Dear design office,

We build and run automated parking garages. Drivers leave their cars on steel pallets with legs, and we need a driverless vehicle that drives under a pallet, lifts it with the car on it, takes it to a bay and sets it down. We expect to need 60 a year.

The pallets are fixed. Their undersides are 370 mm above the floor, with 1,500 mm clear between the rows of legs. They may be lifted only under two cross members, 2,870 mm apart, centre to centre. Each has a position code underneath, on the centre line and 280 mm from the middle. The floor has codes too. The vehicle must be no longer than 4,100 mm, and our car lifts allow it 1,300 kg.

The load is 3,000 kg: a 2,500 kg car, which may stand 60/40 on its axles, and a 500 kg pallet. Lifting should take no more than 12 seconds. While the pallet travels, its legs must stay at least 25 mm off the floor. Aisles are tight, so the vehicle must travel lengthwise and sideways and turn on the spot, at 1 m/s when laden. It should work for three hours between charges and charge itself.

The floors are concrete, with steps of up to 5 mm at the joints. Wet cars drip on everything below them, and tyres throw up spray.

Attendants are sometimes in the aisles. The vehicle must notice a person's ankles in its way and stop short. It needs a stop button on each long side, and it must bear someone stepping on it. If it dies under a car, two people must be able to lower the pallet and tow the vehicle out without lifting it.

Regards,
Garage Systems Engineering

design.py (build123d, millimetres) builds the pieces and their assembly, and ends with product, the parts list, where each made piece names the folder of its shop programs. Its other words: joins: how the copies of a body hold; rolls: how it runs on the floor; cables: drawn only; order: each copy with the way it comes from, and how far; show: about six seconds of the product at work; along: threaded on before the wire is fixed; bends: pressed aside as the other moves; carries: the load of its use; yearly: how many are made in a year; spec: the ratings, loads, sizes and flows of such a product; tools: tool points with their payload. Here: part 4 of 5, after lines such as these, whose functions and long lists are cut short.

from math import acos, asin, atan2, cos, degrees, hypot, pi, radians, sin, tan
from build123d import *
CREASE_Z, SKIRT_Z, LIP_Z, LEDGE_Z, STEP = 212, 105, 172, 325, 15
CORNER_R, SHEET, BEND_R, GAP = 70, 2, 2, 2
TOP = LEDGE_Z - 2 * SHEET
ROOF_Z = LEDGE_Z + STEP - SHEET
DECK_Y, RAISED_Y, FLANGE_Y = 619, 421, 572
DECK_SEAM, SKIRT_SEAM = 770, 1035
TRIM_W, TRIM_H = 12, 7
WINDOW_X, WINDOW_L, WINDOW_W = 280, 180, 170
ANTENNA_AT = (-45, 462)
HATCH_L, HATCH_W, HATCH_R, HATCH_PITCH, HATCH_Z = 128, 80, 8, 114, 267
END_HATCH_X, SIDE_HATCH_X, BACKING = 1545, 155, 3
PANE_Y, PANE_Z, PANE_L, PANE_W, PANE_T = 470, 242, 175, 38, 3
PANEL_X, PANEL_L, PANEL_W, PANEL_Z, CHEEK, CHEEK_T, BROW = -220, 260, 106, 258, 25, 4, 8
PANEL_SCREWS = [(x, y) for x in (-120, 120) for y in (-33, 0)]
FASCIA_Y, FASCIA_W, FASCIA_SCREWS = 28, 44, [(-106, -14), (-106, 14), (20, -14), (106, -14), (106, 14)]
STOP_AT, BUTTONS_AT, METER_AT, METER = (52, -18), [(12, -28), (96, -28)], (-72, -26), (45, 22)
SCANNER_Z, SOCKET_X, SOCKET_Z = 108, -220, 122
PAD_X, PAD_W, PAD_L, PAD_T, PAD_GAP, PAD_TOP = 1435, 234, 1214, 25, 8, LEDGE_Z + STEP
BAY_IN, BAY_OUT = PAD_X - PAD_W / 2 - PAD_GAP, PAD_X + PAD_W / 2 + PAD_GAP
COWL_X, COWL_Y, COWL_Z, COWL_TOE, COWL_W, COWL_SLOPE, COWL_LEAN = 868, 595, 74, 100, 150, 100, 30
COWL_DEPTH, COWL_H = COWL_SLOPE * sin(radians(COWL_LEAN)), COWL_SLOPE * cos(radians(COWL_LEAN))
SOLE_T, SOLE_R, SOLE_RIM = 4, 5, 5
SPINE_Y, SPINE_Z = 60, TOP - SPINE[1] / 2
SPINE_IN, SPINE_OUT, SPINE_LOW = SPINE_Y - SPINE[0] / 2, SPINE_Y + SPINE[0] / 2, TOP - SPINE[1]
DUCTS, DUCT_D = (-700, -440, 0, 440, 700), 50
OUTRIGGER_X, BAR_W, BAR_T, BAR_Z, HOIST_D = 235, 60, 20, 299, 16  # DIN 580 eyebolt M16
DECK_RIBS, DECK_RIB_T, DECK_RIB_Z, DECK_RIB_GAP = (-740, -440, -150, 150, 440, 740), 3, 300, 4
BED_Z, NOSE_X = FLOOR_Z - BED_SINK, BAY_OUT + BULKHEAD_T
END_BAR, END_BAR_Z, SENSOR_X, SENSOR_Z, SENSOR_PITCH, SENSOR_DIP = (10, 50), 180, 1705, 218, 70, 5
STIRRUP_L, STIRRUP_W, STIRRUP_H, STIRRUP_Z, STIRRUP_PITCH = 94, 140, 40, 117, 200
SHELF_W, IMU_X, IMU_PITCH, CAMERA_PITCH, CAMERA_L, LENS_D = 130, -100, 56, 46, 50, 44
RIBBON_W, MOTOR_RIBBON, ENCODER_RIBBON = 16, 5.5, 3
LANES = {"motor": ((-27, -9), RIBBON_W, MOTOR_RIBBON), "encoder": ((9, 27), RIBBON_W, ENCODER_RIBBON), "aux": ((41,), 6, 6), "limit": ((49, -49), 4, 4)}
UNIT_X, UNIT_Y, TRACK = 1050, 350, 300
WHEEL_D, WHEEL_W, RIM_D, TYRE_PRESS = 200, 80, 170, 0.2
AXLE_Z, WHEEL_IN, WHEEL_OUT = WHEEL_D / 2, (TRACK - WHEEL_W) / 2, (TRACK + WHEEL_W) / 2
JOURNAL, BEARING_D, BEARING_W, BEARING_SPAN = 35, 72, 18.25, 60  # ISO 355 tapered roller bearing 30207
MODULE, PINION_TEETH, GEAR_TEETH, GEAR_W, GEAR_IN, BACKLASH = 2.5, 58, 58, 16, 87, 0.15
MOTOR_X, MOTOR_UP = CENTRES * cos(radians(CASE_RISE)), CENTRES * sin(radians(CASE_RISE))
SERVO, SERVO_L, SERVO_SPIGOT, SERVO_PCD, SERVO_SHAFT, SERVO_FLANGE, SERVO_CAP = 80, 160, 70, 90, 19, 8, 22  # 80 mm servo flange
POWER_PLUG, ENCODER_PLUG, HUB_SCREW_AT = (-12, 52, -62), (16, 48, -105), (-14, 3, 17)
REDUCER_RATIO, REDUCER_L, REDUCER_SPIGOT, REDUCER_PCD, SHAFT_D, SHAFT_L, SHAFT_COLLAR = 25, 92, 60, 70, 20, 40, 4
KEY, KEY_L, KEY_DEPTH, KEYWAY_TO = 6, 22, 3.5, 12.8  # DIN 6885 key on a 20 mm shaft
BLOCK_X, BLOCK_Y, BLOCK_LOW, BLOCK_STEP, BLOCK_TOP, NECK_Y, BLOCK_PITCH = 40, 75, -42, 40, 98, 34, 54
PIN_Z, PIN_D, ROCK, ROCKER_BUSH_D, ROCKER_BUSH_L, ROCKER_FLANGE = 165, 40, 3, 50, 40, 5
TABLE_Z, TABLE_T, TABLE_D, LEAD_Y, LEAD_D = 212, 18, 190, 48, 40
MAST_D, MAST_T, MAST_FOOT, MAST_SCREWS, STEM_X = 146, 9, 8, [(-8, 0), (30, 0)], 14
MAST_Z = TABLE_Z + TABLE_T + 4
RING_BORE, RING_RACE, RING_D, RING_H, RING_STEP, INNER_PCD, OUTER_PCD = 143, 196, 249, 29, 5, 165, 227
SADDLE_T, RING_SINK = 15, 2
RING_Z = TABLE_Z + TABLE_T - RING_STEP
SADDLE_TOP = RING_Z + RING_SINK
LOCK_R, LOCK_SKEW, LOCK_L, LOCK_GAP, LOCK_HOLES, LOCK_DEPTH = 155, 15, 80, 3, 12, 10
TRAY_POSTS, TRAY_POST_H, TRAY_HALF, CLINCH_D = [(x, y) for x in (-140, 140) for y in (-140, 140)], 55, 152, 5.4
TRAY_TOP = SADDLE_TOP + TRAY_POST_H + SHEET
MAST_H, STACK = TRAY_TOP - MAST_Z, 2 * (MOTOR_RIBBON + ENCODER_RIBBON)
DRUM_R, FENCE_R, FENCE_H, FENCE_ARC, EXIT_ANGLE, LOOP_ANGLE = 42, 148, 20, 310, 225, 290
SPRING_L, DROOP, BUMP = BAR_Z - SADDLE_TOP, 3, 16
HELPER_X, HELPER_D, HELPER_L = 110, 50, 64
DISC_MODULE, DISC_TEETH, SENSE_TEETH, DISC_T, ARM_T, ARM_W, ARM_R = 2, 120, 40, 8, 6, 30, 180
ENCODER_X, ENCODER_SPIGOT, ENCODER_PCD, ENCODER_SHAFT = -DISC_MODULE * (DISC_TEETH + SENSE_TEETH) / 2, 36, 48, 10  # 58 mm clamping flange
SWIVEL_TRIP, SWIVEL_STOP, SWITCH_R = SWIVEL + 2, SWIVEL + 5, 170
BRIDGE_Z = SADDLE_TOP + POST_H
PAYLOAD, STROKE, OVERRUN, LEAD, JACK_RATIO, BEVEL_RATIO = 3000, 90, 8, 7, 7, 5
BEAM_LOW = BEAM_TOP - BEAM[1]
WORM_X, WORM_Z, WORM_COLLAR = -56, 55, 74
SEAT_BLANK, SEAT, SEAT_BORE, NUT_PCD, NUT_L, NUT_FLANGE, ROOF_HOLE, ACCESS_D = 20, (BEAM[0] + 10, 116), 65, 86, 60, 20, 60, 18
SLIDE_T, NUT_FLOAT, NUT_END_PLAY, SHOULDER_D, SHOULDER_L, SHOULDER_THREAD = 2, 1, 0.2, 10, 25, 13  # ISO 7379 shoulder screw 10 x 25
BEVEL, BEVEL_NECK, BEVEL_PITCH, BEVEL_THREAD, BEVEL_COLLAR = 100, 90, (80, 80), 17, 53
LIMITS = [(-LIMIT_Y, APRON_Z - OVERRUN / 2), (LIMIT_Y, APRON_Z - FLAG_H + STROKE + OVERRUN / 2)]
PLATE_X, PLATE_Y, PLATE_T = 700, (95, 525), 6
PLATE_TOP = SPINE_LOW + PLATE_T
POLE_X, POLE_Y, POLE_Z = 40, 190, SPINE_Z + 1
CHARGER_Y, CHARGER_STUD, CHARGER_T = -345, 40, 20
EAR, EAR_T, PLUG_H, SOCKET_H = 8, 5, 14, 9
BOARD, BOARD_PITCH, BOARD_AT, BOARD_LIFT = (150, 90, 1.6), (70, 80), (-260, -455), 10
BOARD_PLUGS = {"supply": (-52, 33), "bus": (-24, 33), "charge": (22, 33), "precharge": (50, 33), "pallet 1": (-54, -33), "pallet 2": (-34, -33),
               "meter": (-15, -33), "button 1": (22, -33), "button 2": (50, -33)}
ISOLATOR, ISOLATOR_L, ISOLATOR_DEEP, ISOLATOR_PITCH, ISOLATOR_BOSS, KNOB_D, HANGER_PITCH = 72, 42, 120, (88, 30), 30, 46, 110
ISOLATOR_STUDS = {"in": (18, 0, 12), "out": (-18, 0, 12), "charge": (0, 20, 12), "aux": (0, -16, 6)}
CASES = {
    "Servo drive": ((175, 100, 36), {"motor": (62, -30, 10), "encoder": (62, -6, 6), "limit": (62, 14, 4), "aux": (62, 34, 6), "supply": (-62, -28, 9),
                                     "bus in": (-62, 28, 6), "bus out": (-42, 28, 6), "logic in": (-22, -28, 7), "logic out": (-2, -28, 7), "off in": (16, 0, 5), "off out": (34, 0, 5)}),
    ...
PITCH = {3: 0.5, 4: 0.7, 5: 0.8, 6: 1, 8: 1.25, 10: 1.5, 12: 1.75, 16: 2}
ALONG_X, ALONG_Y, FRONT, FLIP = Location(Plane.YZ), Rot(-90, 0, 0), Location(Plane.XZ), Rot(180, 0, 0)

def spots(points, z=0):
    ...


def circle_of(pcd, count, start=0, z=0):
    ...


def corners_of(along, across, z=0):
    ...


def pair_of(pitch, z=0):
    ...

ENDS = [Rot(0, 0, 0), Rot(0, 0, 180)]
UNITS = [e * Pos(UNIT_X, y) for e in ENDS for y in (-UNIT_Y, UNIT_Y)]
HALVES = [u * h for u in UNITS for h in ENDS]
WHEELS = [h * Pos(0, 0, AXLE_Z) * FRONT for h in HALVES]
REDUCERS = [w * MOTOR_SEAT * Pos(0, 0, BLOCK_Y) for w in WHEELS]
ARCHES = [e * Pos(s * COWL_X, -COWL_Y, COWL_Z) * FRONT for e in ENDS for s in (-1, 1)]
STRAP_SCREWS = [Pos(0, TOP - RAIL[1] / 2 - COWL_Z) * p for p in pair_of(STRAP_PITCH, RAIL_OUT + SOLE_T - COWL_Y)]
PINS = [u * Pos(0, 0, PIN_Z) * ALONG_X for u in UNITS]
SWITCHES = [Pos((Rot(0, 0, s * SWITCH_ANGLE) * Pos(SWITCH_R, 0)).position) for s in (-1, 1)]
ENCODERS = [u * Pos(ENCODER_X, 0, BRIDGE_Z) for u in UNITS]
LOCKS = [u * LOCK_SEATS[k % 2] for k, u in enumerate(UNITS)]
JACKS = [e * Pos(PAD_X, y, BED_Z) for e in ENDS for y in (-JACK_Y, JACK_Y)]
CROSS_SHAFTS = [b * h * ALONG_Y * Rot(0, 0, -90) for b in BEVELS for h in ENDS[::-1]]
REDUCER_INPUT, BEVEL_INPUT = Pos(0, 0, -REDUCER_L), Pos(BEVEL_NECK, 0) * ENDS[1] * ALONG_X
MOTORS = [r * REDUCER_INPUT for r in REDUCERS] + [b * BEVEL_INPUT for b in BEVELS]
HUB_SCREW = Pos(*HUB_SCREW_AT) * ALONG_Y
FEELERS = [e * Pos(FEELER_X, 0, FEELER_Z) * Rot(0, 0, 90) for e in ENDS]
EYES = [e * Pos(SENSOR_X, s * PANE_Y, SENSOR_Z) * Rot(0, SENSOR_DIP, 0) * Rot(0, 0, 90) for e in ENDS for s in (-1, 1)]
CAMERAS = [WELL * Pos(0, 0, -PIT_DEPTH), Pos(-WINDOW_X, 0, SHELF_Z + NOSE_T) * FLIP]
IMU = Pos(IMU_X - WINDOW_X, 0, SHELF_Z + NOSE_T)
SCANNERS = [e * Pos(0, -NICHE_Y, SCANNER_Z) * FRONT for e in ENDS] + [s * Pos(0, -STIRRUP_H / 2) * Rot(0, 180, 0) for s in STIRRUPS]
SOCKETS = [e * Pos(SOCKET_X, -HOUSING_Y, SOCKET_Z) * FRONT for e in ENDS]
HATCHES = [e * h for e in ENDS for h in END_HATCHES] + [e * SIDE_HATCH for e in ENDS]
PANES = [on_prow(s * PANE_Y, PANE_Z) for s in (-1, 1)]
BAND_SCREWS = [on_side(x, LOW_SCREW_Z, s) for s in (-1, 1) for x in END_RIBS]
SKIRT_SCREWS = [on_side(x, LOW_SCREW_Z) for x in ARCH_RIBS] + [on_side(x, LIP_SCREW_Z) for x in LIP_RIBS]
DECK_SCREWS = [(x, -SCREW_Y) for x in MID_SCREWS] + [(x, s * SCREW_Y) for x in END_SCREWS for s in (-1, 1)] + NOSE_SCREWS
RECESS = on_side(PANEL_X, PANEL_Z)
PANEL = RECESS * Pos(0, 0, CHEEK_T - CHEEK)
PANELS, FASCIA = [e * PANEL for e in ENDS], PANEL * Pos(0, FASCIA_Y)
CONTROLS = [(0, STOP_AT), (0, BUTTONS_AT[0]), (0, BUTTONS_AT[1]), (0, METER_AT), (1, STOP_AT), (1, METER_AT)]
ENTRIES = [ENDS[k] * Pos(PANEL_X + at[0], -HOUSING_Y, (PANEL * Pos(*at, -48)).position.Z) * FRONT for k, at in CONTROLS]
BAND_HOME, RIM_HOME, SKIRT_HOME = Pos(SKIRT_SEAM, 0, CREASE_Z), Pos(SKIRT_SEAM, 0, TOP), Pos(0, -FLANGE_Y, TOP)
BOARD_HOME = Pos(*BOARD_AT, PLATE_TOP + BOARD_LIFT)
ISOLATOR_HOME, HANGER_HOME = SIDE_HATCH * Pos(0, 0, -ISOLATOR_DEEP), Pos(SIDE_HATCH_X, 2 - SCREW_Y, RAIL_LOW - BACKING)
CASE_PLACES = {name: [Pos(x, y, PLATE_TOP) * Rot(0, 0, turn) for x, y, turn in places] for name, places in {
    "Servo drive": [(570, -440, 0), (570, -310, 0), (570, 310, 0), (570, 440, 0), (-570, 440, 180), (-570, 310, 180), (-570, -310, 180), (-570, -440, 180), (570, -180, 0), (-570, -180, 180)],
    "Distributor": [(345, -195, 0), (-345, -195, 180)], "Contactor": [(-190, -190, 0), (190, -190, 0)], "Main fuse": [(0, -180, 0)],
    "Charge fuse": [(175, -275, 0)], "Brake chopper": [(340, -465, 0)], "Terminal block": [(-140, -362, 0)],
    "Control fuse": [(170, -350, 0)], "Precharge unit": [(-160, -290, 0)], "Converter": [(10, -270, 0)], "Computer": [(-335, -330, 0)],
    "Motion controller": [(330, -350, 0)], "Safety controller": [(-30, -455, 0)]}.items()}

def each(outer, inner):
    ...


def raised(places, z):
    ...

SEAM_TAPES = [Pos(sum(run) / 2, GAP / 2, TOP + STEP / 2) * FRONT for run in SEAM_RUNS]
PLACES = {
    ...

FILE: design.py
    "Drive case": each(ARCHES, [Pos(0, 0, COWL_DEPTH) * Rot(-COWL_LEAN, 0, 0)]),
    "Drive case back": raised(ARCHES, -SOLE_T),
    "Drive case screw": each(ARCHES, STRAP_SCREWS),
    "Near skirt": [SKIRT_HOME],
    "Far skirt": [ENDS[1] * SKIRT_HOME],
    "Skirt screw": each(ENDS, SKIRT_SCREWS),
    "Upper band": each(ENDS, [BAND_HOME]),
    "Lower band": each(ENDS, [BAND_HOME]),
    "Skirt rim": each(ENDS, [RIM_HOME]),
    "Band screw": each(ENDS, BAND_SCREWS),
    "Nose pane": raised(each(ENDS, PANES), -SHEET - PANE_T),
    "Hatch frame": raised(HATCHES, -SHEET - BACKING),
    "Hatch": raised(HATCHES, -SHEET),
    "Hatch screw": each(HATCHES, pair_of(HATCH_PITCH)),
    "Recess cheek": each(ENDS, [RECESS * e * Pos(-PANEL_L / 2 - CHEEK_T, 0, -SHEET - CHEEK) * FRONT for e in ENDS]),
    "Control panel": raised([PANEL], -SHEET),
    "Service panel": raised(PANELS[1:], -SHEET),
    "Panel screw": each(PANELS, spots(PANEL_SCREWS)),
    "Panel cover": [FASCIA],
    "Panel cover screw": each([FASCIA], spots(FASCIA_SCREWS, SHEET)),
    "Stop button": each(PANELS, spots([STOP_AT])),
    "Stop button nut": each(PANELS, [Pos(*STOP_AT, -SHEET) * FLIP]),
    "Push button": each([PANEL], spots(BUTTONS_AT)),
    "Push button nut": [PANEL * p * FLIP for p in spots(BUTTONS_AT, -SHEET)],
    "Charge meter": each([PANEL], spots([METER_AT])),
    "Near deck": [ENDS[1] * Pos(0, 0, ROOF_Z)],
    "Far deck": [Pos(0, 0, ROOF_Z)],
    "Deck rib": each(ENDS[::-1], [Pos(x - DECK_RIB_T / 2, 0, ROOF_Z) * ALONG_X for x in DECK_RIBS]),
    "End deck": each(ENDS, [Pos(DECK_SEAM, 0, ROOF_Z)]),
    "Long seam tape": SEAM_TAPES[:1],
    "Short seam tape": SEAM_TAPES[1:],
    "Lap seal": each(ENDS, [Pos(DECK_SEAM, 0, ROOF_Z)]),
    "Nose cover": each(ENDS, [Pos(BAY_OUT, 0, TOP + SHEET)]),
    "Nose plateau": each(ENDS, [Pos(BAY_OUT, 0, ROOF_Z)]),
    "Deck screw": each(ENDS, spots(DECK_SCREWS, LEDGE_Z)),
    "Antenna": spots([ANTENNA_AT], LEDGE_Z),
    "Antenna nut": [Pos(*ANTENNA_AT, LEDGE_Z - SHEET) * FLIP],
    "Side trim": each(ENDS, [Pos(0, -DECK_Y - TRIM_W / 2 - 0.5, TOP + SHEET)]),
    "End trim": raised(each(ENDS, [RIM_HOME]), SHEET),
}
COVER_SCREWS = {"Deck screw": (5, 10), "Band screw": (6, 12)}
SCREWS = {
    "Clamp screw": ("ISO4762", 4, 16), "Saddle screw": ("ISO10642", 10, 35), "Turntable screw": ("ISO7380", 10, 60), "Buffer screw": ("ISO7380", 10, 60),
    "Encoder screw": ("ISO7380", 3, 10), "Pinion set screw": ("ISO4026", 4, 10), "Keeper screw": ("ISO4762", 6, 20), "Axle set screw": ("ISO4026", 8, 16),
    "Carrier screw": ("ISO10642", 10, 25), "Reducer screw": ("ISO10642", 6, 20), "Servo screw": ("ISO4762", 6, 20), "Guard screw": ("ISO10642", 4, 12),
    "Retainer screw": ("ISO4762", 8, 16), "Gear screw": ("ISO10642", 8, 30), "Gearbox screw": ("ISO10642", 8, 25), "Jack foot screw": ("ISO4762", 12, 30),
    "Guide foot screw": ("ISO4762", 10, 25), "Collar screw": ("ISO10642", 10, 25), "Pallet sensor screw": ("ISO4762", 4, 10),
    "Plate screw": ("ISO4762", 5, 12), "Battery screw": ("ISO4762", 5, 16), "Case screw": ("ISO4762", 4, 10), "Board screw": ("ISO4762", 3, 8),
    "Charging block screw": ("ISO4762", 5, 30), "Camera screw": ("ISO7380", 4, 12), "Well screw": ("ISO7380", 4, 12), "Sensor screw": ("ISO4762", 4, 12),
    "Bracket screw": ("ISO7380", 3, 6), "Scanner screw": ("ISO7380", 4, 12), "Housing screw": ("ISO7380", 8, 16), "Skirt screw": ("ISO7380", 6, 12),
    "Hub screw": ("ISO4762", 5, 12), "Hatch screw": ("ISO7380", 3, 6), "Panel screw": ("ISO7380", 4, 12), "Pad screw": ("ISO10642", 5, 16),
    "Coupling guard screw": ("ISO7380", 5, 10), "Isolator screw": ("ISO7380", 4, 12), "Floor screw": ("ISO7380", 5, 10), "Tray screw": ("ISO7380", 6, 12),
    "Droop screw": ("ISO7380", 8, 16), "Mast screw": ("ISO4762", 5, 16), "Lead clamp screw": ("ISO4762", 4, 20), "Isolator bracket screw": ("ISO7380", 5, 10),
    "Panel cover screw": ("ISO7380", 3, 6), "Exit clamp screw": ("ISO4762", 4, 20), "Lock screw": ("ISO4017", 8, LOCK_L), "Slider screw": ("ISO4762", 6, 12),
    "Stirrup screw": ("ISO4762", 6, 12), "Drive case screw": ("ISO7380", 6, 12),
}


# Copies by name

def copy(name, k=0):
    return f"{name}-{k + 1}"


def share(names, k=0, of=1):
    """The k-th of so many equal shares of the copies of these pieces."""
    return [copy(name, i) for name in names.split(", ") for n in [len(PLACES[name]) // of] for i in range(k * n, k * n + n)]


def place_of(name):
    piece, _, number = name.rpartition("-")
    return PLACES[piece][int(number) - 1]


def point(place, *at):
    return [round(v, 3) for v in (place * Pos(*at)).position]


def way(place, *towards):
    return [round(v, 6) for v in (place * Pos(*towards)).position - place.position]


# Order of assembly

def put(copies, travel=400, towards=(0, 0, 1)):
    return {"put": copies, "from": list(towards), "travel": travel}


def fit(copies, travel=80, towards=(0, 0, 1)):
    """Steps for copies that each come along their own axis."""
    ways = {}
    for name in copies:
        ways.setdefault(tuple(way(place_of(name), *towards)), []).append(name)
    return [put(names, travel, w) for w, names in ways.items()]


def aside(name, steps, travel, towards=(0, 0, 1)):
    return [{"group": name, "steps": steps}, put([f"@{name}"], travel, towards)]


BELOW = (0, 0, -1)


def frame_steps():
    steps = [put(["Spine beam-1"]), put(share("Diaphragm"), 100, (0, 1, 0)), put(["Spine beam-2"], 100, (0, 1, 0)), put(share("Outrigger")),
             put(share("Spring bar")), put(share("Side rail")), put(share("Bearer, Camera shelf"), 100, BELOW), *fit(share("Bearer plug")), *fit(share("Inner bulkhead")),
             put(share("Lift floor"), 100, BELOW), put(share("Lift web, Bay bar")), *fit(share("Outer bulkhead")), put(share("Knee, Heel"), 200, BELOW)]
    steps += [put(share("Nose rib, Sensor shelf")), put(share("Nose frame")), *fit(share("Arch rib, Bay rib, Short rib"), 80, (1, 0, 0)), put(share("Deck rest, Seam rest"), 40),
              put(share("Guide bolt"), 140)]
    return steps + [{"put": step["put"], "path": [[20 * v for v in step["from"]], [0, 0, -220]]} for step in fit(share("Grommet"))]


def wheel_steps(k):
    def own(names, of=8):
        return share(names, k, of)
    inner, outer = (share("Bearing cone, Bearing cup", 2 * k + i, 16) for i in (0, 1))
    outward = way(WHEELS[k], 0, 0, 1)
    drive = [put(own("Motor plate")), *fit(own("Reducer case, Reducer sun, Reducer output"), 80, BELOW), *fit(own("Reducer screw")),
             *fit(own("Servo stator, Servo rotor", 10), 80, BELOW), *fit(own("Servo screw, Hub screw", 10), 160),
             *(s for name in ("Pinion", "Retainer", "Retainer screw", "Gear guard", "Guard screw", "Grease cap") for s in fit(own(name)))]
    wheel = [put(own("Wheel hub")), *fit(own("Tyre"), 100), *fit(inner, 80, BELOW), *fit(outer, 80, BELOW), *fit(own("Hub seal")),
             *fit(own("V-ring"), 60, BELOW), *fit(own("Wheel gear"), 60, BELOW), *fit(own("Gear screw"))]
    return [*aside(f"drive {k + 1}", drive, 400, outward), *fit(own("Carrier screw"), 170), *aside(f"wheel set {k + 1}", wheel, 120, outward), *fit(own("Locknut")), *fit(own("Hub cap"))]


def unit_steps(k):
    def own(names):
        return share(names, k, 4)
    yoke = [put(own("Turntable")), put(own("Yoke cheek"), 50, BELOW)]
    bridge = [put(own("Encoder bridge")), put(own("Encoder case, Encoder shaft"), 50, BELOW), *fit(own("Encoder screw, Swivel switch")), *fit(own("Encoder pinion")), *fit(own("Pinion set screw"))]
    tray = [put(own("Lead tray")), put(own("Lead fence"), 40), *fit(own("Tray nut"))]
    lock = [put(own("Lock screw")), *fit(own("Jam nut"), 100, BELOW)]
    carrier = [put(own("Carrier")), *fit(own("Rocker bush")), *fit(own("Axle"), 260), *fit(own("Axle set screw"))]
    unit = [put(own("Saddle")), put(own("Spring sleeve"), 90, BELOW), *fit(own("Spring bush")), *fit(own("Slewing outer ring, Slewing inner ring")), *fit(own("Saddle screw")),
            *aside(f"yoke {k + 1}", yoke, 60, BELOW),
            *(s for name in ("Swivel disc", "Stop arm", "Turntable screw", "Lead mast", "Mast insert, Mast screw", "Bridge post") for s in fit(own(name))), *aside(f"bridge {k + 1}", bridge, 100),
            *fit(own("Buffer")), *fit(own("Buffer screw")), *aside(f"carrier {k + 1}", carrier, 120, BELOW), *fit(own("Rocker pin"), 320),
            *fit(own("Keeper"), 280, (-1, 0, 0)), *fit(own("Keeper screw"), 200), *wheel_steps(2 * k), *wheel_steps(2 * k + 1), *aside(f"lock {k + 1}", lock, 100, way(LOCKS[k], 0, 0, 1)),
            *fit(own("Tray post")), *aside(f"tray {k + 1}", tray, 80), *fit(own("Tray screw, Lead clamp, Exit clamp")), *fit(own("Lead clamp screw, Exit clamp screw")),
            *fit(own("Helper spring")), *fit(own("Spring"))]
    washers = [{"put": own("Droop washer")[i::2], "path": [[0, 0, -10], way(UNITS[k], 0, s * 16, 0), [0, 0, -220]]} for i, s in enumerate((-1, 1))]
    return [*aside(f"drive unit {k + 1}", unit, 320, BELOW), *washers, *fit(own("Droop screw"), 240)]


def lift_steps(k):
    steps = [put(share("Bevel gearbox, Bevel pinion, Bevel output", k, 2)), *fit(share("Gearbox screw", k, 2)),
             *fit(share("Servo stator, Servo rotor", 8 + k, 10), 400, BELOW), *fit(share("Servo screw, Hub screw", 8 + k, 10), 360)]
    for j in (2 * k, 2 * k + 1):
        steps += [*aside(f"guide {j + 1}", [put(share("Guide foot", j, 4)), *fit(share("Guide post", j, 4), 260, BELOW)], 320), put(share("Guide foot screw", j, 4))]
        steps += [{"group": f"shaft {j + 1}", "steps": [put(share("Cross shaft", j, 4)), *fit(share("Key", j, 4))]}]
        steps += [{"put": names, "path": [way(CROSS_SHAFTS[j], 0, 0, slide), [0, 0, 320]]}
                  for names, slide in (([copy("Coupling", 2 * j)], 40), ([f"@shaft {j + 1}"], 35), ([copy("Coupling", 2 * j + 1)], 35),
                                       (share("Jack housing, Jack spindle, Jack worm, Jack nut", j, 4), 35))]
        steps += [put(share("Jack foot screw, Coupling guard", j, 4)), put(share("Coupling guard screw", j, 4))]
    scanner = [put(share("Scanner stirrup", k, 2)), put(share("Scanner base, Scanner hood", 2 + k, 4), 80, way(ENDS[k], 1, 0, 0)), *fit(share("Scanner screw", 2 + k, 4), 120)]
    return [*steps, put(share("Switch slider", k, 2), 160), *fit(share("Slider screw, Lift switch", k, 2), 300),
            *aside(f"nose scanner {k + 1}", scanner, 300, way(ENDS[k], 1, 0, 0)), *fit(share("Stirrup screw", k, 2), 300)]


def electric_steps():
    housing = [put(["Housing-1"]), put(share("Scanner bracket, Camera collar"), 200), *fit(share("Bracket screw")),
               *(put(share("Scanner base, Scanner hood", k, 4), 80, way(SCANNERS[k], 0, 0, 1)) for k in (0, 1)),
               *fit(share("Scanner screw", 0, 2), 30), *fit(share("Wall socket, Wall seal")), *fit(share("Socket nut")[:2], 30)]
    well = [put(["Camera well-1"]), put(["Camera-1", "Drain hose-1"], 50, BELOW), *fit(share("Camera screw", 0, 2)), put(["Well seal-1"], 30)]
    isolator = [put(["Isolator bracket-1"]), *fit(["Isolator-1"], 100, (0, -1, 0)), *fit(share("Isolator screw"))]
    shims = [{"put": share("Housing shim", k, 4), "path": [[0, 0, 30], way(ENDS[k // 2], 0, 50, 0), way(ENDS[k // 2], 90 * (-1) ** k, 0, 0), [0, 0, 240]]} for k in range(4)]
    return [put(["Camera-2", "Inertial unit-1"]), *fit(share("Camera screw", 1, 2), 250), *fit(share("Obstacle sensor"), 150, (0, -1, 0)), *fit(share("Sensor screw"), 200),
            put(["Battery plate-1"]), *aside("control plate", [put(["Control plate-1"]), put(share("Standoff"), 40, BELOW)], 300), put(share("Plate screw")),
            *aside("camera well", well, 260), *fit(share("Well screw")),
            {"group": "isolator", "steps": isolator}, {"put": ["@isolator"], "path": [[0, 0, -10], [0, -200, 0]]}, *fit(share("Isolator bracket screw"), 220),
            *aside("housing", housing, 300, BELOW), *fit(share("Floor screw"), 100), *shims, *fit(share("Housing screw, Lead grommet"), 100),
            put(["Charging block-1"], 200, BELOW), *fit(share("Charging block screw"), 120), put(share(", ".join(CASES))), put(share("Case screw")),
            put(["Interface board-1"]), put(share("Board screw")), put(["Battery-1"]), put(share("Battery screw"))]


def cover_steps():
    steps = []
    for k, arch in enumerate(ARCHES):
        case = [put([copy("Drive case back", k)]), *fit([copy("Drive case", k)])]
        steps += [*aside(f"drive case {k + 1}", case, 100, way(arch, 0, 0, 1)), *fit(share("Drive case screw", k, 4))]
    panels = [[put(["Control panel-1"]), *fit(["Stop button-1", *share("Push button, Charge meter, Panel cover")]), *fit(["Stop button nut-1", *share("Push button nut, Panel cover screw")])],
              [put(["Service panel-1"]), *fit(["Stop button-2", "Service socket-1"]), *fit(["Stop button nut-2", "Socket nut-3"])]]
    for k, skirt in enumerate(("Near skirt-1", "Far skirt-1")):
        def own(names, of=2):
            return share(names, k, of)
        side = [put([skirt]), *fit([copy("Hatch frame", 4 + k)], 20, BELOW), *fit(own("Recess cheek"), 20, (0, -1, 0)),
                *aside(f"panel {k + 1}", panels[k], 80, way(PANELS[k], 0, 0.225, 0.974)), *fit(own("Panel screw")), *fit([copy("Hatch", 4 + k)]), *fit(share("Hatch screw", 4 + k, 6))]
        end = [put(own("Upper band")), *fit(own("Hatch frame", 3), 20, BELOW), put(own("Skirt rim"), 50), put(own("Lower band"), 50, BELOW), *fit(own("Nose pane"), 20, BELOW)]
        beam = [put(own("Lift beam")), put(own("Nut seat, Guide sleeve"), 120, BELOW), *fit(own("Sensor tab"), 50, (1, 0, 0)), put(own("Beam cap"), 100),
                put(own("Guide bush"), 100, BELOW), *fit(own("Pad shim")), *fit(own("Pallet sensor")), *fit(own("Pallet sensor screw"))]
        steps += [*aside(f"side skirt {k + 1}", side, 150, way(ENDS[k], 0, -1, 0)), *fit(own("Skirt screw")),
                  *aside(f"end skirt {k + 1}", end, 800, way(ENDS[k], 1, 0, 0)), *fit(own("Band screw")),
                  put(own("Slide washer")), *aside(f"lift beam {k + 1}", beam, 240), put(own("Beam screw")), put(own("Stop collar")), put(own("Collar screw")),
                  *aside(f"pad set {k + 1}", [put(own("Pad plate")), put(own("Pad"), 30)], 140), *fit(own("Pad screw"), 100), *fit(own("Hatch", 3)), *fit(own("Hatch screw", 3)),
                  *aside(f"nose cover {k + 1}", [put(own("Nose cover")), put(own("Nose plateau"), 50)], 50)]
    for k in (0, 1):
        steps += aside(f"end deck {k + 1}", [put([copy("End deck", k)]), put([copy("Lap seal", k)], 40, BELOW)], 60)
    near = {"group": "near deck", "steps": [put(["Near deck-1"]), put(share("Deck rib", 0, 2), 60, BELOW)]}
    far = [put(["Far deck-1"]), put(share("Deck rib", 1, 2), 60, BELOW), *fit(["Antenna-1"]), *fit(["Antenna nut-1"]), *fit(share("Long seam tape, Short seam tape"))]
    return steps + [*aside("far deck", far, 60), near, {"put": ["@near deck"], "path": [[0, 0, 2], [0, -1.5, 0], [0, 0, 60]]}, put(share("Deck screw"), 60), put(share("Side trim, End trim"), 60)]


# Joins

def all_joins():
    joins = []

    def join(kind, these, those):
        joins.extend([a, b, kind] for a in these for b in those)

    def join_shares(kind, these, those, of):
        for k in range(of):
            join(kind, share(these, k, of), share(those, k, of))
    # Frame, yokes and lift beams: MAG fillets. Covers, drive cases, deck ribs and lead fences: TIG, stitched and ground flush.
    join("weld", share("Diaphragm, Camera shelf, Bearer, Inner bulkhead"), share("Spine beam"))
    for k, side in enumerate((0, 1, 1, 0)):
        join("weld", share("Outrigger", k, 4), [copy("Spine beam", side), copy("Side rail", side), *share("Spring bar", k, 4)])
        join("weld", [copy("Knee", k)], [copy("Spine beam", side), copy("Outrigger", 2 * k)])
        join("weld", [copy("Heel", k)], [copy("Spine beam", side), copy("Inner bulkhead", k // 2)])
        join("weld", [copy("Outrigger", 2 * k + 1)], [copy("Inner bulkhead", k // 2)])
        join("weld", [copy("Bearer plug", k), copy("Bearer plug", 7 - k)], [copy("Bearer", k)])
        join("glue", [copy("Seam rest", k)], [copy("Outrigger", 2 * k)])
    join("weld", share("Side rail"), share("Inner bulkhead"))
    for these, those, of in (("Lift floor, Lift web, Bay bar", "Inner bulkhead, Outer bulkhead", 2), ("Lift web", "Lift floor", 2), ("Nose rib, Nose frame, Sensor shelf", "Outer bulkhead", 2),
                             ("Nose rib", "Nose frame", 2), ("Arch rib, Short rib", "Side rail", 2), ("Bay rib", "Bay bar", 4), ("Yoke cheek", "Turntable", 4),
                             ("Spring sleeve", "Saddle", 4), ("Nut seat, Guide sleeve, Sensor tab, Beam cap", "Lift beam", 2), ("Lower band, Skirt rim", "Upper band", 2), ("Nose plateau", "Nose cover", 2),
                             ("Lead fence", "Lead tray", 4), ("Drive case", "Drive case back", 4)):
        join_shares("weld", these, those, of)
    for k, skirt in enumerate(("Near skirt-1", "Far skirt-1")):
        join("weld", share("Hatch frame", k, 3), [copy("Upper band", k)])
        join("weld", [copy("Hatch frame", 4 + k)], [skirt])
        join("glue", [copy("Side trim", k)], [skirt])
        join("weld", share("Recess cheek", k, 2), [skirt])
        join("weld", share("Deck rib", k, 2), [("Near deck-1", "Far deck-1")[k]])
    for these, those, of in (("Spring bush", "Spring sleeve", 16), ("Guide bolt", "Spring bar", 8), ("Rocker bush", "Carrier", 4), ("Tyre, Bearing cup, Hub seal, Hub cap, V-ring", "Wheel hub", 8),
                             ("Guide post", "Guide foot", 4), ("Guide bush", "Guide sleeve", 4), ("Mast insert", "Lead mast", 4), ("Drain hose", "Camera well", 1),
                             ("Standoff", "Control plate", 1), ("Tray nut", "Lead tray", 4), ("Charge meter", "Control panel", 1)):
        join_shares("press", these, those, of)
    for these, those in (("Pad", "Pad plate"), ("Deck rest", "Spine beam"), ("Nose pane", "Upper band"), ("End trim", "Skirt rim"), ("Lap seal", "End deck")):
        join_shares("glue", these, those, 2)
    join_shares("glue", "Pad shim", "Beam cap", 4)
    for these, those in (("Long seam tape, Short seam tape", "Far deck"), ("Well seal", "Camera well"), ("Camera collar, Wall seal", "Housing")):
        join_shares("glue", these, those, 1)
    for these, those, of in (("Grommet", "Spine beam", 2), ("Lead grommet", "Housing", 1), ("Grease cap", "Gear guard", 8)):
        join_shares("snap", these, those, of)
    for k, hub in enumerate(share("Reducer sun, Bevel pinion")):
        join("clamp", [hub], [copy("Servo rotor", k)])
    return joins


# Motion

def mechanism():
    bodies, joints, stops, couples, springs, drives = {"frame": []}, [], [], [], [], []

    def joint(name, kind, on, moves, copies, place, **more):
        bodies[moves] = copies
        joints.append({"name": name, "type": kind, "on": on, "moves": moves, "at": point(place), "axis": way(place, 0, 0, 1), **more})

    def couple(follows, drive, ratio, a, b, **more):
        couples.append({"follows": follows, "drive": drive, "ratio": ratio, "between": [a, b], **more})

    # Suspension and rocker follow an uneven floor. A swivel works within SWIVEL, trips its switch at SWIVEL_TRIP and meets its buffer at SWIVEL_STOP.
    for k, unit in enumerate(UNITS):
        n = k + 1
        joint(f"suspension {n}", "slide", "frame", f"saddle {n}", share("Saddle, Spring sleeve, Spring bush, Helper spring, Slewing outer ring, Saddle screw, Bridge post, Encoder bridge, Buffer, Buffer screw, "
              "Swivel switch, Encoder case, Encoder screw, Tray post, Lead tray, Lead fence, Tray nut, Tray screw, Exit clamp, Exit clamp screw, Lock screw, Jam nut", k, 4),
              unit * Pos(0, 0, SADDLE_TOP), range=[-DROOP, BUMP])
        joint(f"swivel {n}", "hinge", f"saddle {n}", f"yoke {n}", share("Turntable, Yoke cheek, Slewing inner ring, Swivel disc, Stop arm, Turntable screw, Rocker pin, Keeper, Keeper screw, "
              "Lead mast, Mast screw, Mast insert, Lead clamp, Lead clamp screw", k, 4), unit * Pos(0, 0, RING_Z + RING_H / 2), range=[-SWIVEL_STOP, SWIVEL_STOP])
        joint(f"encoder {n}", "hinge", f"saddle {n}", f"encoder rotor {n}", share("Encoder shaft, Encoder pinion, Pinion set screw", k, 4), ENCODERS[k])
        joint(f"rocker {n}", "hinge", f"yoke {n}", f"carrier {n}", share("Carrier, Rocker bush, Axle, Axle set screw, Motor plate, Carrier screw, Reducer case, Reducer screw, Gear guard, "
              "Guard screw, Grease cap, Bearing cone, Locknut", k, 4) + share("Servo stator, Servo screw", k, 5), PINS[k], range=[-ROCK, ROCK])
        couple(f"encoder {n}", f"swivel {n}", -DISC_TEETH / SENSE_TEETH, copy("Encoder pinion", k), copy("Swivel disc", k))
        stops += [{"joint": f"suspension {n}", "at": -DROOP, "between": [copy("Spring sleeve", 4 * k), copy("Droop washer", 4 * k)]},
                  {"joint": f"suspension {n}", "at": BUMP, "between": [copy("Spring sleeve", 4 * k), copy("Spring bar", 2 * k)]}]
        for i, s in enumerate((-1, 1)):
            stops += [{"joint": f"swivel {n}", "at": s * SWIVEL_STOP, "between": [copy("Stop arm", k), copy("Buffer", 2 * k + i)]},
                      {"joint": f"rocker {n}", "at": s * ROCK, "between": [copy("Motor plate", 2 * k + i), copy("Turntable", k)]}]
        springs += [{"copy": name, "from": [f"saddle {n}", point(place_of(name))], "to": ["frame", point(place_of(name), 0, 0, SPRING_L)]} for name in share("Spring", k, 4)]
    for k, wheel in enumerate(WHEELS):
        n, carrier = k + 1, f"carrier {k // 2 + 1}"
        left = FLIP if way(wheel, 0, 0, 1)[1] < 0 else Pos()
        joint(f"wheel {n}", "hinge", carrier, f"hub {n}", share("Wheel hub, Tyre, V-ring, Wheel gear, Gear screw, Bearing cup, Hub seal, Hub cap", k, 8), wheel * Pos(0, 0, TRACK / 2) * left)
        joint(f"pinion {n}", "hinge", carrier, f"output {n}", share("Reducer output, Pinion, Retainer, Retainer screw", k, 8), REDUCERS[k] * left)
        joint(f"motor {n}", "hinge", carrier, f"rotor {n}", [*share("Servo rotor, Hub screw", k, 10), copy("Reducer sun", k)], MOTORS[k] * left)
        couple(f"pinion {n}", f"wheel {n}", -GEAR_TEETH / PINION_TEETH, copy("Pinion", k), copy("Wheel gear", k))
        couple(f"motor {n}", f"pinion {n}", REDUCER_RATIO, copy("Reducer sun", k), copy("Reducer output", k), unit=True)
        drives.append({"joint": f"wheel {n}", "by": share("Servo stator, Servo rotor", k, 10), "rated": 54, "peak": 160, "speed": 720, "brake": True})
    # A lift works from 0 to STROKE, and only while the scanners' fields are clear; its switches are set to trip halfway into the OVERRUN.
    for k, end in enumerate(ENDS):
        n = k + 1
        joint(f"lift {n}", "slide", "frame", f"pad {n}", share("Lift beam, Beam cap, Pad plate, Pad screw, Pad shim, Pad, Nut seat, Slide washer, Jack nut, Beam screw, Guide sleeve, Guide bush, "
              "Sensor tab, Pallet sensor, Pallet sensor screw", k, 2), end * Pos(PAD_X, 0, BEAM_LOW), range=[-OVERRUN, STROKE + OVERRUN])
        for j in (2 * k, 2 * k + 1):
            joint(f"jack {j + 1}", "hinge", "frame", f"spindle {j + 1}", [copy("Jack spindle", j)], JACKS[j] * Pos(0, 0, WORM_Z))
            couple(f"jack {j + 1}", f"lift {n}", -360 / LEAD, copy("Jack spindle", j), copy("Jack nut", j), unit=True)
        joint(f"cross shaft {n}", "hinge", "frame", f"shaft line {n}", share("Bevel output, Cross shaft, Key, Coupling, Jack worm", k, 2), CROSS_SHAFTS[2 * k])
        joint(f"lift motor {n}", "hinge", "frame", f"lift rotor {n}", [*share("Servo rotor, Hub screw", 8 + k, 10), copy("Bevel pinion", k)], MOTORS[8 + k])
        couple(f"cross shaft {n}", f"jack {2 * k + 1}", JACK_RATIO, copy("Jack worm", 2 * k), copy("Jack spindle", 2 * k), unit=True)
        couple(f"lift motor {n}", f"cross shaft {n}", BEVEL_RATIO, copy("Bevel pinion", k), copy("Bevel output", k), unit=True)
        stops += [{"joint": f"lift {n}", "at": -OVERRUN, "between": [copy("Jack nut", 2 * k), copy("Jack housing", 2 * k)]},
                  {"joint": f"lift {n}", "at": STROKE + OVERRUN, "between": [copy("Guide sleeve", 2 * k), copy("Stop collar", 2 * k)]}]
        drives.append({"joint": f"lift {n}", "by": share("Servo stator, Servo rotor", 8 + k, 10), "rated": 18000, "peak": 45000, "speed": 10, "brake": True})
    return {"bodies": bodies, "joints": joints, "stops": stops, "couples": couples, "springs": springs, "drives": drives}


def steered(*angles):
    """The four swivel angles, and the opposite turns of each pair of wheels that bring them about."""
    return {**{f"swivel {k + 1}": a for k, a in enumerate(angles)},
            **{f"wheel {k + 1}": -way(w, 0, 0, 1)[1] * angles[k // 2] * TRACK / WHEEL_D for k, w in enumerate(WHEELS)}}


# Harness

def on(body, place, *points):
    return [(body, Vector(point(place, *p))) for p in points]


def via(*points):
    return on("frame", Pos(), *points)


def plug(name, port, z, k=0):
    """From height z down into a plug of a case."""
    (_, _, height), plugs = CASES[name]
    x, y, top = point(CASE_PLACES[name][k], *plugs[port][:2], height + PLUG_H)
    return via((x, y, z), (x, y, top))


def board_plug(port, z):
    x, y, top = point(BOARD_HOME, *BOARD_PLUGS[port], BOARD[2] + SOCKET_H)
    return via((x, y, z), (x, y, top))


def entry(body, at, heading):
    return [body, [round(v, 1) for v in at], [round(v, 3) for v in heading]]


def curl(body, centre, r, start, end):
    """A cable's points along an arc, after its start."""
    places = [centre * Rot(0, 0, start + (end - start) * k / 4) * Pos(r, 0) for k in range(1, 5)]
    return [entry(body, p.position, way(p, 0, 1 if end > start else -1, 0)) for p in places]


def lead(d, colour, corners):
    """A cable along straight runs, each corner rounded to a little over three diameters."""
    headings = [(b - a).normalized() for (_, a), (_, b) in zip(corners, corners[1:])]
    through = [entry(*corners[0], headings[0])]
    for (body, at), before, after in zip(corners[1:], headings, headings[1:]):
        reach = max(3.2 * d * tan(radians(before.get_angle(after)) / 2), d / 2)
        through += [entry(body, at - before * reach, before), entry(body, at + after * reach, after)]
    return {"d": d, "finish": f"{colour} rubber", "through": through + [entry(*corners[-1], headings[-1])]}


def unit_leads(k):
    """Motor and encoder leads are high-flex flat cables, split into their cores where they turn edgewise. In the cassette the four stand on edge and run from
    the mast's drum through a reverse loop to the fence. The loop rolls between the two as the unit swivels, and bends no lead tighter than 8 thicknesses."""
    unit, n, leads = UNITS[k], k + 1, []
    cassette, saddle = unit * Pos(0, 0, TRAY_TOP + RIBBON_W / 2), f"saddle {n}"

    def clamped(port, i, drive):
        """Over the outrigger, and down behind the deck's last rib."""
        places, _, d = LANES[port]
        y, z, drop = places[i], TOP + d / 2, -OUTRIGGER_X - 50
        return on("frame", unit, (40 - OUTRIGGER_X, y, z), (drop, y, z), (drop, y, 225)) + plug("Servo drive", port, 225, drive)

    def loop(out):
        """out: the lead's distance from drum and fence."""
        middle = cassette * Rot(0, 0, LOOP_ANGLE) * Pos((DRUM_R + FENCE_R) / 2, 0)
        return [*curl(saddle, cassette, DRUM_R + out, 180, LOOP_ANGLE), *curl(saddle, middle, (FENCE_R - DRUM_R) / 2 - out, 180, 0),
                *curl(saddle, cassette, FENCE_R - out, LOOP_ANGLE, EXIT_ANGLE)]
    for i, s in enumerate((1, -1)):
        drive = 2 * k + 1 - i
        for port, colour, (x, up, back), y, under in (("motor", "orange", POWER_PLUG, LEAD_Y + 6, 0), ("encoder", "green", ENCODER_PLUG, LEAD_Y - 4, 2 * MOTOR_RIBBON)):
            d = LANES[port][2]
            x, z, out = MOTOR_X + x, AXLE_Z + MOTOR_UP + up, under + (i + 0.5) * d
            riser, wound, low = out + 5 - STACK, -DRUM_R - out, MAST_Z + MAST_FOOT + 10
            rise = lead(d, colour, on(f"carrier {n}", HALVES[drive], (x, REDUCER_L - BLOCK_Y - back, z), (x, y, z), (-s * riser, y, z)) + on(f"yoke {n}", unit, (riser, -s * y, low), (riser, -14, low))
                        + on(f"yoke {n}", cassette, (riser, -14), (riser, 22 + out), (wound, 22 + out), (wound, 0)))
            leave = lead(d, colour, on(saddle, cassette * Rot(0, 0, EXIT_ANGLE), (FENCE_R - out, 0), (FENCE_R - out, -40)) + clamped(port, i, drive))
            leads.append({**rise, "through": rise["through"] + loop(out) + leave["through"][1:]})
        x, y, _ = point(SWITCHES[1 - i])
        leads.append(lead(4, "black", on(saddle, unit, (x, y, BRIDGE_Z - 5), (x, y, SADDLE_TOP + 3), (-196, s * 100, SADDLE_TOP + 3))
                          + on("frame", unit, (-196, s * 115, 295)) + clamped("limit", i, drive)))
    return leads + [lead(6, "violet", on(saddle, ENCODERS[k], (0, 41, -12), (0, 62, -12), (-36, 82, -12)) + on("frame", unit, (-188, 100, 298)) + clamped("aux", 0, 2 * k + 1))]


def end_leads(k):
    end, s, leads = ENDS[k], 1 - 2 * k, []

    def ducted(y, z, across, up):
        """Between the spine beams and out through the duct on the control side."""
        return on("frame", end, (BAY_IN - 80, y, z), (UNIT_X - 150, y, SPINE_Z + up), (DUCTS[-1] + across, y, SPINE_Z + up))

    def to_drive(port, across, up):
        drop = plug("Servo drive", port, SPINE_Z + up, 8 + k)
        return via((s * (DUCTS[-1] + across), drop[0][1].Y, SPINE_Z + up)) + drop

    def to_middle(across, up, z):
        return via((s * (DUCTS[-1] + across), -118, SPINE_Z + up), (s * 450, -118 - across, z), (s * 450, -390 - across, z))
    for port, d, colour, at, y, across in (("motor", 10, "orange", POWER_PLUG, 12, 12), ("encoder", 6, "green", ENCODER_PLUG, -16, 2)):
        leads.append(lead(d, colour, on("frame", MOTORS[8 + k], at, (at[0], at[1], -35)) + on("frame", end, (PAD_X + 10, y, 180)) + ducted(y, 180, across, -4) + to_drive(port, across, -4)))
    for port, (y, z), lane, across in zip(("limit", "aux"), LIMITS, (-7, 1), (-6, -12)):
        leads.append(lead(4, "black", on("frame", end, (NOSE_X + 34, y, z), (1630, y, z), (1630, lane, 180)) + ducted(lane, 180, across, -4) + to_drive(port, across, -4)))
    for i, side in enumerate((-1, 1)):
        z = 258 + 8 * i
        leads.append(lead(6, "grey", on("frame", EYES[2 * k + i], (0, 18 + PLUG_H, 20), (0, 55, 20)) + on("frame", end, (SENSOR_X - 55, side * 12, 194))
                          + ducted(side * 12, 194, side * 8, 9) + to_middle(side * 8, 9, z) + plug("Safety controller", f"eye {2 * k + i + 1}", z)))
    leads.append(lead(5, "grey", on("frame", SCANNERS[2 + k], (-42, 20, 45), (-62, 20, 45)) + on("frame", end, (NOSE_X + STIRRUP_L + 45, 62, 168), (1650, -2, 168))
                      + ducted(-2, 168, -3, -13) + to_middle(-3, -13, 250) + plug("Safety controller", f"scanner {k + 3}", 250)))
    return leads + [lead(4, "black", on(f"pad {k + 1}", FEELERS[k], (0, 0, 0), (0, 0, -65)) + on("frame", end, (1640, 0, 280), (1690, 0, 250), (1660, 0, 194))
                         + ducted(0, 194, 0, 9) + to_middle(0, 9, 274) + board_plug(f"pallet {k + 1}", 274))]

def power_leads():
    def link(d, colour, z, a, b):
        return lead(d, colour, plug(a[0], a[1], z, *a[2:])[::-1] + plug(b[0], b[1], z, *b[2:]))

    def stud(s, z):
        return via((s * CHARGER_STUD, CHARGER_Y, PLATE_TOP + 20), (s * CHARGER_STUD, CHARGER_Y, z))

    def isolator(port):
        x, y, d = ISOLATOR_STUDS[port]
        return on("frame", ISOLATOR_HOME, (x, y, -ISOLATOR_L - PLUG_H), (x, y, -ISOLATOR_L - PLUG_H - 3 * d))

    def pole(s):
        return via((s * POLE_X, POLE_Y, POLE_Z), (s * POLE_X, POLE_Y - 30, POLE_Z), (s * 9, SPINE_OUT + 25, POLE_Z))
    leads = [lead(12, "red", pole(-1) + via((-9, -115, POLE_Z)) + plug("Main fuse", "in", POLE_Z)),
             lead(12, "black", pole(1) + via((9, -130, POLE_Z), (150, -130, 250)) + plug("Distributor", "minus", 250)),
             lead(12, "red", isolator("in") + plug("Main fuse", "out", 245)), lead(12, "red", isolator("out") + plug("Contactor", "in", 262)),
             link(12, "red", 245, ("Contactor", "link"), ("Distributor", "plus", 1)), link(12, "red", 276, ("Contactor", "out"), ("Distributor", "plus")),
             link(12, "black", 290, ("Distributor", "return"), ("Distributor", "minus", 1)),
             lead(12, "red", isolator("charge") + plug("Charge fuse", "in", 235)), link(12, "red", 245, ("Charge fuse", "out"), ("Contactor", "out", 1)),
             lead(12, "red", stud(1, 262) + plug("Contactor", "in", 262, 1)), lead(12, "black", stud(-1, 276) + plug("Distributor", "return", 276, 1)),
             link(9, "red", 258, ("Distributor", "dump plus"), ("Brake chopper", "plus")), link(9, "black", 244, ("Distributor", "dump minus"), ("Brake chopper", "minus")),
             lead(6, "red", isolator("aux") + plug("Control fuse", "in", 198)), link(6, "red", 212, ("Control fuse", "precharge"), ("Precharge unit", "feed")),
             link(6, "red", 205, ("Control fuse", "out"), ("Converter", "plus")), link(6, "black", 232, ("Converter", "minus"), ("Distributor", "aux")),
             link(6, "red", 225, ("Contactor", "bridge"), ("Precharge unit", "bridge")), link(7, "grey", 216, ("Converter", "out"), ("Terminal block", "in"))]
    for box, s, drives in ((0, 1, (3, 2, 8, 1, 0)), (1, -1, (7, 6, 9, 5, 4))):
        for port, drive in enumerate(drives):
            far, x = 2 <= drive <= 5, s * (DUCTS[-2] + (-10 if drive in (3, 4) else 10))
            z = SPINE_Z - 3 if far else 232
            drop = plug("Servo drive", "supply", z, drive)
            leads.append(lead(9, "black", plug("Distributor", port, z, box)[::-1] + (via((x, -110, z), (x, drop[0][1].Y - 30, z)) if far else []) + drop))
    for line, d, colour, source, high, z in (("bus", 6, "violet", "Motion controller", 285, SPINE_Z - 14), ("logic", 7, "grey", "Terminal block", 293, SPINE_Z - 5),
                                             ("off", 5, "yellow", "Safety controller", 294, SPINE_Z + 3)):
        for n, s, chain in ((1, 1, (0, 1, 8, 2, 3)), (2, -1, (7, 6, 9, 5, 4))):
            leads.append(link(d, colour, high, (source, f"{line} {n}"), ("Servo drive", f"{line} in", chain[0])))
            for a, b in zip(chain, chain[1:]):
                duct = via((s * DUCTS[-2], -110, z), (s * DUCTS[-2], 110, z)) if a > 7 else []
                leads.append(lead(d, colour, plug("Servo drive", f"{line} out", z, a)[::-1] + duct + plug("Servo drive", f"{line} in", z, b)))
    leads += [link(6, "grey", 236, ("Terminal block", port), (name, "supply")) for port, name in (("computer", "Computer"), ("safety", "Safety controller"), ("motion", "Motion controller"))]
    leads += [link(6, "green", 250, ("Computer", "net"), ("Motion controller", "net")), link(6, "yellow", 228, ("Safety controller", "bus"), ("Motion controller", "safety")),
              link(5, "yellow", 244, ("Safety controller", "coil"), ("Contactor", "coil")), link(5, "yellow", 288, ("Safety controller", "charge"), ("Contactor", "coil", 1)),
              lead(6, "violet", via((0, POLE_Y, 235), (0, -110, 235), (110, -150, 268)) + plug("Motion controller", "battery", 268))]
    return leads + [lead(d, "grey", board_plug(port, z)[::-1] + plug(name, to, z)) for d, port, z, name, to in (
        (6, "supply", 226, "Terminal block", "board"), (6, "bus", 292, "Motion controller", "board"), (5, "charge", 222, "Safety controller", "request"), (5, "precharge", 210, "Precharge unit", "coil"))]


def sensor_leads():
    back, leads = -CAMERA_L - PLUG_H, []

    def from_far_side(lane):
        return via((DUCTS[-2] + lane, 540 + lane, 232), (DUCTS[-2] + lane, -120, 232), (430 + lane, -420 - lane, 268))
    for k, end in enumerate(ENDS):
        leads.append(lead(5, "orange", on("frame", SCANNERS[k], (-42, 20, 45), (-56, 20, 45)) + on("frame", end, (-85, -634, 112), (-130, -620, 108), (-165, -615, SOCKET_Z)) + on("frame", SOCKETS[k], (34, 0, 15))))
        across = via((-SOCKET_X, 555, 215)) + from_far_side(0) if k else via((SOCKET_X, -555, 250))
        leads.append(lead(5, "grey", on("frame", SOCKETS[k], (0, 0, -20), (0, 0, -45)) + across + plug("Safety controller", f"scanner {k + 1}", 250)))
    inputs = (plug("Safety controller", "stop 1", 235), board_plug("button 1", 210), board_plug("button 2", 210), board_plug("meter", 210),
              from_far_side(-8) + plug("Safety controller", "stop 2", 280), from_far_side(8) + plug("Terminal block", "service", 280))
    for (k, at), grommet, to, d in zip(CONTROLS, ENTRIES, inputs, (5, 5, 5, 5, 5, 7)):
        leads.append(lead(d, "grey", on("frame", PANELS[k], (*at, -40 if at == STOP_AT else -27), (*at, -48)) + on("frame", grommet, (0, 0, -35)) + to))
    x = DUCTS[1]
    return leads + [
        lead(6, "green", on("frame", CAMERAS[0], (0, 0, back)) + via((WINDOW_X, 0, 165), (90, 0, 165), (45, 0, 208), (5, 0, 208), (5, -112, 208), (-110, -120, 270)) + plug("Computer", "up", 270)),
        lead(6, "green", on("frame", CAMERAS[1], (0, 0, back)) + via((-WINDOW_X, 0, 208), (-5, 0, 208), (-5, -108, 208), (-110, -112, 262)) + plug("Computer", "down", 262)),
        lead(6, "grey", on("frame", IMU, (0, 0, 24 + PLUG_H)) + via((IMU_X - WINDOW_X, 0, 231), (x + 5, 0, 231), (x + 5, -260, 231)) + plug("Computer", "imu", 231)),
        lead(3, "black", on("frame", Pos(*ANTENNA_AT, LEDGE_Z), (0, 0, -12), (0, 0, -23), (0, 53, -23), (-55, 53, -45), (-355, 53, -45))
             + via((x - 5, 200, 231), (x - 5, -260, 231)) + plug("Computer", "radio", 231))]


# Pieces

BLUE, BLACK, FRAME_PAINT = "#5d65b8 paint", "#18181a paint", "#26272b paint"
S235, S355, DC01, C45 = "mild steel S235", "structural steel S355", "steel DC01", "steel C45"


def made(names, material, finish, **more):
    return {name: {"folder": name.lower().replace(" ", "_"), "material": material, "finish": finish, **more} for name in names.split(", ")}


def bought(what, finish, grams, **more):
    return {"bought": what, "finish": finish, "grams": grams, **more}


def threads(places, d, depth, pitch=None, male=False):
    return [{"male": male, "d": d, "pitch": pitch or PITCH[d], "from": point(p), "to": point(p, 0, 0, -depth)} for p in places]


SERVO_NAME = "servo motor 80 flange, 48 V 750 W 3000 rpm 2.39 N m, with 24 V spring brake of 2.5 N m and multi-turn encoder"
REDUCER_NAME = f"planetary reducer size 80, {REDUCER_RATIO}:1, 110 N m rated, 176 N m peak, reinforced output bearings for 2.5 kN at mid shaft"
BEVEL_NAME = f"spiral bevel gearbox size 100, {BEVEL_RATIO}:1, two shaft ends 20"
JACK_NAME = f"worm gearbox lead screw jack 50 kN, {JACK_RATIO}:1, keyed and hexagon shaft ends, rotating screw Tr40x{LEAD} with travelling nut"
RING_NAME = "sealed four-point slewing bearing 143 x 249 x 34"
ENCODER_NAME = "multi-turn absolute encoder 58 mm, 24 V, 10 mm shaft"
SCANNER_NAME = "laser scanner 270 degrees, 24 V 4 W"
SERVO_THREADS, HUB_THREAD = each([FLIP], circle_of(SERVO_PCD, 4, 45)), threads(raised([HUB_SCREW], -3.75), 5, 12)
PIECES = {
    **made("Spine beam, Diaphragm, Outrigger, Spring bar, Side rail, Bearer, Bearer plug, Inner bulkhead, Outer bulkhead, Lift floor, Lift web, Bay bar, Turntable, Yoke cheek, "
           "Knee, Heel, Saddle, Spring sleeve, Lift beam, Nut seat, Guide sleeve", S355, FRAME_PAINT),
    **made("Camera shelf, Nose rib, Nose frame, Sensor shelf, Short rib, Sensor tab, Beam cap", S235, FRAME_PAINT),
    **made("Arch rib, Bay rib", S235, FRAME_PAINT, folder="long_rib"),
    **made("Housing, Upper band, Lower band, Skirt rim, Hatch frame, Hatch", DC01, BLUE),
    **made("Near skirt, Far skirt", DC01, BLUE, folder="side_skirt"),
    **made("Near deck, Far deck, Deck rib, End deck, Nose cover, Nose plateau, Recess cheek", S235, BLUE),
    **made("Control panel, Service panel, Scanner bracket, Scanner stirrup, Isolator bracket, Coupling guard, Drive case", DC01, BLACK),
    **made("Drive case back", S235, BLACK),
    **made("Panel cover", DC01, FRAME_PAINT),
    **made("Gear guard", "stainless steel 304", BLACK),
    **made("Lead tray, Lead fence", "aluminium 5052-H32", "aluminium"),
    **made("Encoder bridge, Keeper, Bridge post, Switch slider", S235, "zinc steel"),
    **made("Stop arm", S355, "zinc steel"),
    **made("Motor plate", "aluminium 6061-T6", BLACK),
    **made("Carrier, Swivel disc, Cross shaft, Guide foot", C45, "blackened steel"),
    **made("Wheel hub, Stop collar", C45, "zinc steel"),
    **made("Guide post, Guide bolt", C45, "chrome"),
    **made("Axle, Rocker pin", "alloy steel 42CrMo4", "blackened steel"),
    **made("Pinion, Wheel gear", "case-hardening steel 16MnCr5", "blackened steel"),
    **made("Spring", "spring steel", "blackened steel"),
    **made("Encoder pinion", "acetal (POM)", "white plastic"),
    **made("Slide washer", "PTFE", "white plastic"),
    **made("Cable clamp, Lead clamp, Lead mast, Camera well", "PA12", "black plastic"),
    **made("Exit clamp", "PA12", "black plastic", folder="lead_clamp"),
    **made("Pad, Deck rest", "rubber NBR", "#2f2f2d rubber"),
    **made("Seam rest", "rubber NBR", "#2f2f2d rubber", folder="deck_rest"),
    **made("Nose pane", "acrylic", "#171714 plastic"),
    **made("Pad plate", "aluminium 5052-H32", FRAME_PAINT),
    **made("Control plate, Battery plate", "aluminium 6061-T6", "aluminium"),
    **made("Interface board", "FR4", "green plastic"),
    **{name: {"bought": f"{standard} M{d}x{length}", "finish": "blackened steel"} for name, (standard, d, length) in SCREWS.items()},
    "Standoff": {"bought": f"STANDOFF M3x{BOARD_LIFT + PLATE_T}"},
    **{name: bought(f"cover screw M{d}x{length} with flat 30 mm head", BLACK, 30, material="steel", threads=threads([Pos()], d, length, male=True))
       for name, (d, length) in COVER_SCREWS.items()},
    "Mast insert": {"bought": "INSERT M4x8"},
    "Tray nut": {"bought": "CLINCH M4"},
    "Jam nut": {"bought": "ISO4032 M8"},
    "Tray post": bought(f"hexagon spacer M6 x {TRAY_POST_H}, male and female", "zinc steel", 37, material="steel",
                        threads=threads([Pos()], 6, 10, male=True) + threads([Pos(0, 0, TRAY_POST_H)], 6, 12)),
    "Housing shim": bought("pack of slotted stainless shims 30 x 24 for M8, 0.1 to 1 mm", "stainless steel", 9),
    "Pad shim": bought("laminated peel shim 6.6 x 15 x 4", "aluminium", 1),
    "Beam screw": bought(f"shoulder screw ISO 7379 {SHOULDER_D} x {SHOULDER_L}, M8", "blackened steel", 30, material="steel", threads=threads([Pos(0, 0, -SHOULDER_L)], 8, SHOULDER_THREAD, male=True)),
    "Spring bush": bought("PTFE-lined wrapped bush ISO 3547 30 x 34 x 20", "bronze", 30),
    "Rocker bush": bought("self-lubricating flanged bronze bush with graphite plugs, 40 x 50 x 40", "bronze", 270),
    "Guide bush": bought("self-lubricating bronze bush with graphite plugs, 40 x 50 x 80", "bronze", 430),
    "Helper spring": bought(f"polyurethane buffer {HELPER_D} x {HELPER_L} with M10 stud, 90 Shore A, 500 N/mm", "#b5482a rubber", 175, material="TPU", threads=threads([Pos()], 10, SADDLE_T - 1, male=True)),
    "Droop washer": bought("shaft end washer 8.4 x 40 x 4", "zinc steel", 38),
    "Coupling": bought("flexible jaw coupling size 19, 40 x 66, keyed bores 20, 98 Shore A spider, 17 N m", "aluminium", 150),
    "V-ring": bought("V-ring shaft seal V-150L", "black rubber", 20, material="rubber NBR"),
    "Grease cap": bought("domed rubber cap for a 50 mm hole in a 3 mm wall", "black rubber", 24, material="rubber NBR"),
    "Servo stator": bought(SERVO_NAME, BLACK, 2500),
    "Servo rotor": bought(SERVO_NAME, "steel", 800),
    "Reducer case": bought(REDUCER_NAME, "aluminium", 1700, threads=threads(circle_of(REDUCER_PCD, 4, 45), 6, 13) + threads(each([REDUCER_INPUT], SERVO_THREADS), 6, 15)),
    "Reducer sun": bought(REDUCER_NAME, "steel", 300, threads=HUB_THREAD),
    "Reducer output": bought(REDUCER_NAME, "steel", 600, threads=threads([Pos(0, 0, SHAFT_L)], 8, 17)),
    "Bevel gearbox": bought(BEVEL_NAME, "grey paint", 4200,
                            threads=threads(each([BEVEL_INPUT], SERVO_THREADS), 6, 15) + threads(each(corners_of(*BEVEL_PITCH, -WORM_Z), [FLIP]), 8, BEVEL_THREAD)),
    "Bevel pinion": bought(BEVEL_NAME, "steel", 350, threads=HUB_THREAD),
    "Bevel output": bought(BEVEL_NAME, "steel", 1000),
    "Jack housing": bought(JACK_NAME, "grey paint", 10400, material="cast iron"),
    "Jack spindle": bought(JACK_NAME, "steel", 3600),
    "Jack worm": bought(JACK_NAME, "steel", 750),
    "Jack nut": bought(JACK_NAME, "bronze", 1750, threads=threads(circle_of(NUT_PCD, 4, 45), 8, NUT_FLANGE)),
    "Key": bought(f"parallel key DIN 6885 A {KEY} x {KEY} x {KEY_L}", "steel", 6),
    "Slewing outer ring": bought(RING_NAME, "steel", 3700, threads=threads(circle_of(OUTER_PCD, 6, 30, RING_H), 10, RING_H)),
    "Slewing inner ring": bought(RING_NAME, "steel", 3200),
    "Bearing cone": bought("tapered roller bearing 30207", "steel", 210),
    "Bearing cup": bought("tapered roller bearing 30207", "steel", 120),
    "Tyre": bought("press-on polyurethane tyre 200 x 80 on a steel band, bore 170, 92 Shore A", "#232021 plastic", 1500),  # band and tread as one solid
    "Hub seal": bought("radial lip seal DIN 3760 45 x 72 x 8", "black rubber", 30, material="rubber NBR"),
    "Hub cap": bought("end cover seal 72 x 8", "black rubber", 35, material="rubber NBR"),
    "Locknut": bought("self-locking shaft nut KMK 7, M35x1.5", "steel", 70, threads=threads([Pos(0, 0, 9)], JOURNAL, 9, 1.5)),
    "Retainer": bought("shaft end washer 8.4 x 30 x 3", "zinc steel", 15),
    "Encoder case": bought(ENCODER_NAME, "aluminium", 230, threads=threads(circle_of(ENCODER_PCD, 3, 60), 3, 7)),
    "Encoder shaft": bought(ENCODER_NAME, "steel", 30),
    "Buffer": bought("rubber-clad steel buffer bush 30 x 20, bore 10.5", "black plastic", 70, material="steel"),  # core and jacket as one solid
    "Swivel switch": bought("inductive proximity sensor M8x1, 24 V, range 2 mm", "brass", 12, threads=threads([Pos()], 8, 10, 1, True)),
    "Lift switch": bought("inductive proximity sensor M12x1, 24 V, range 4 mm on all metals", "brass", 35, threads=threads([Pos()], 12, 18, 1, True)),
    "Pallet sensor": bought("inductive block sensor, 24 V, range 15 mm", "black plastic", 60),
    "Grommet": bought("rubber cable grommet for a 50 mm hole in a 4 mm wall, bore 42", "black rubber", 11, material="rubber EPDM"),
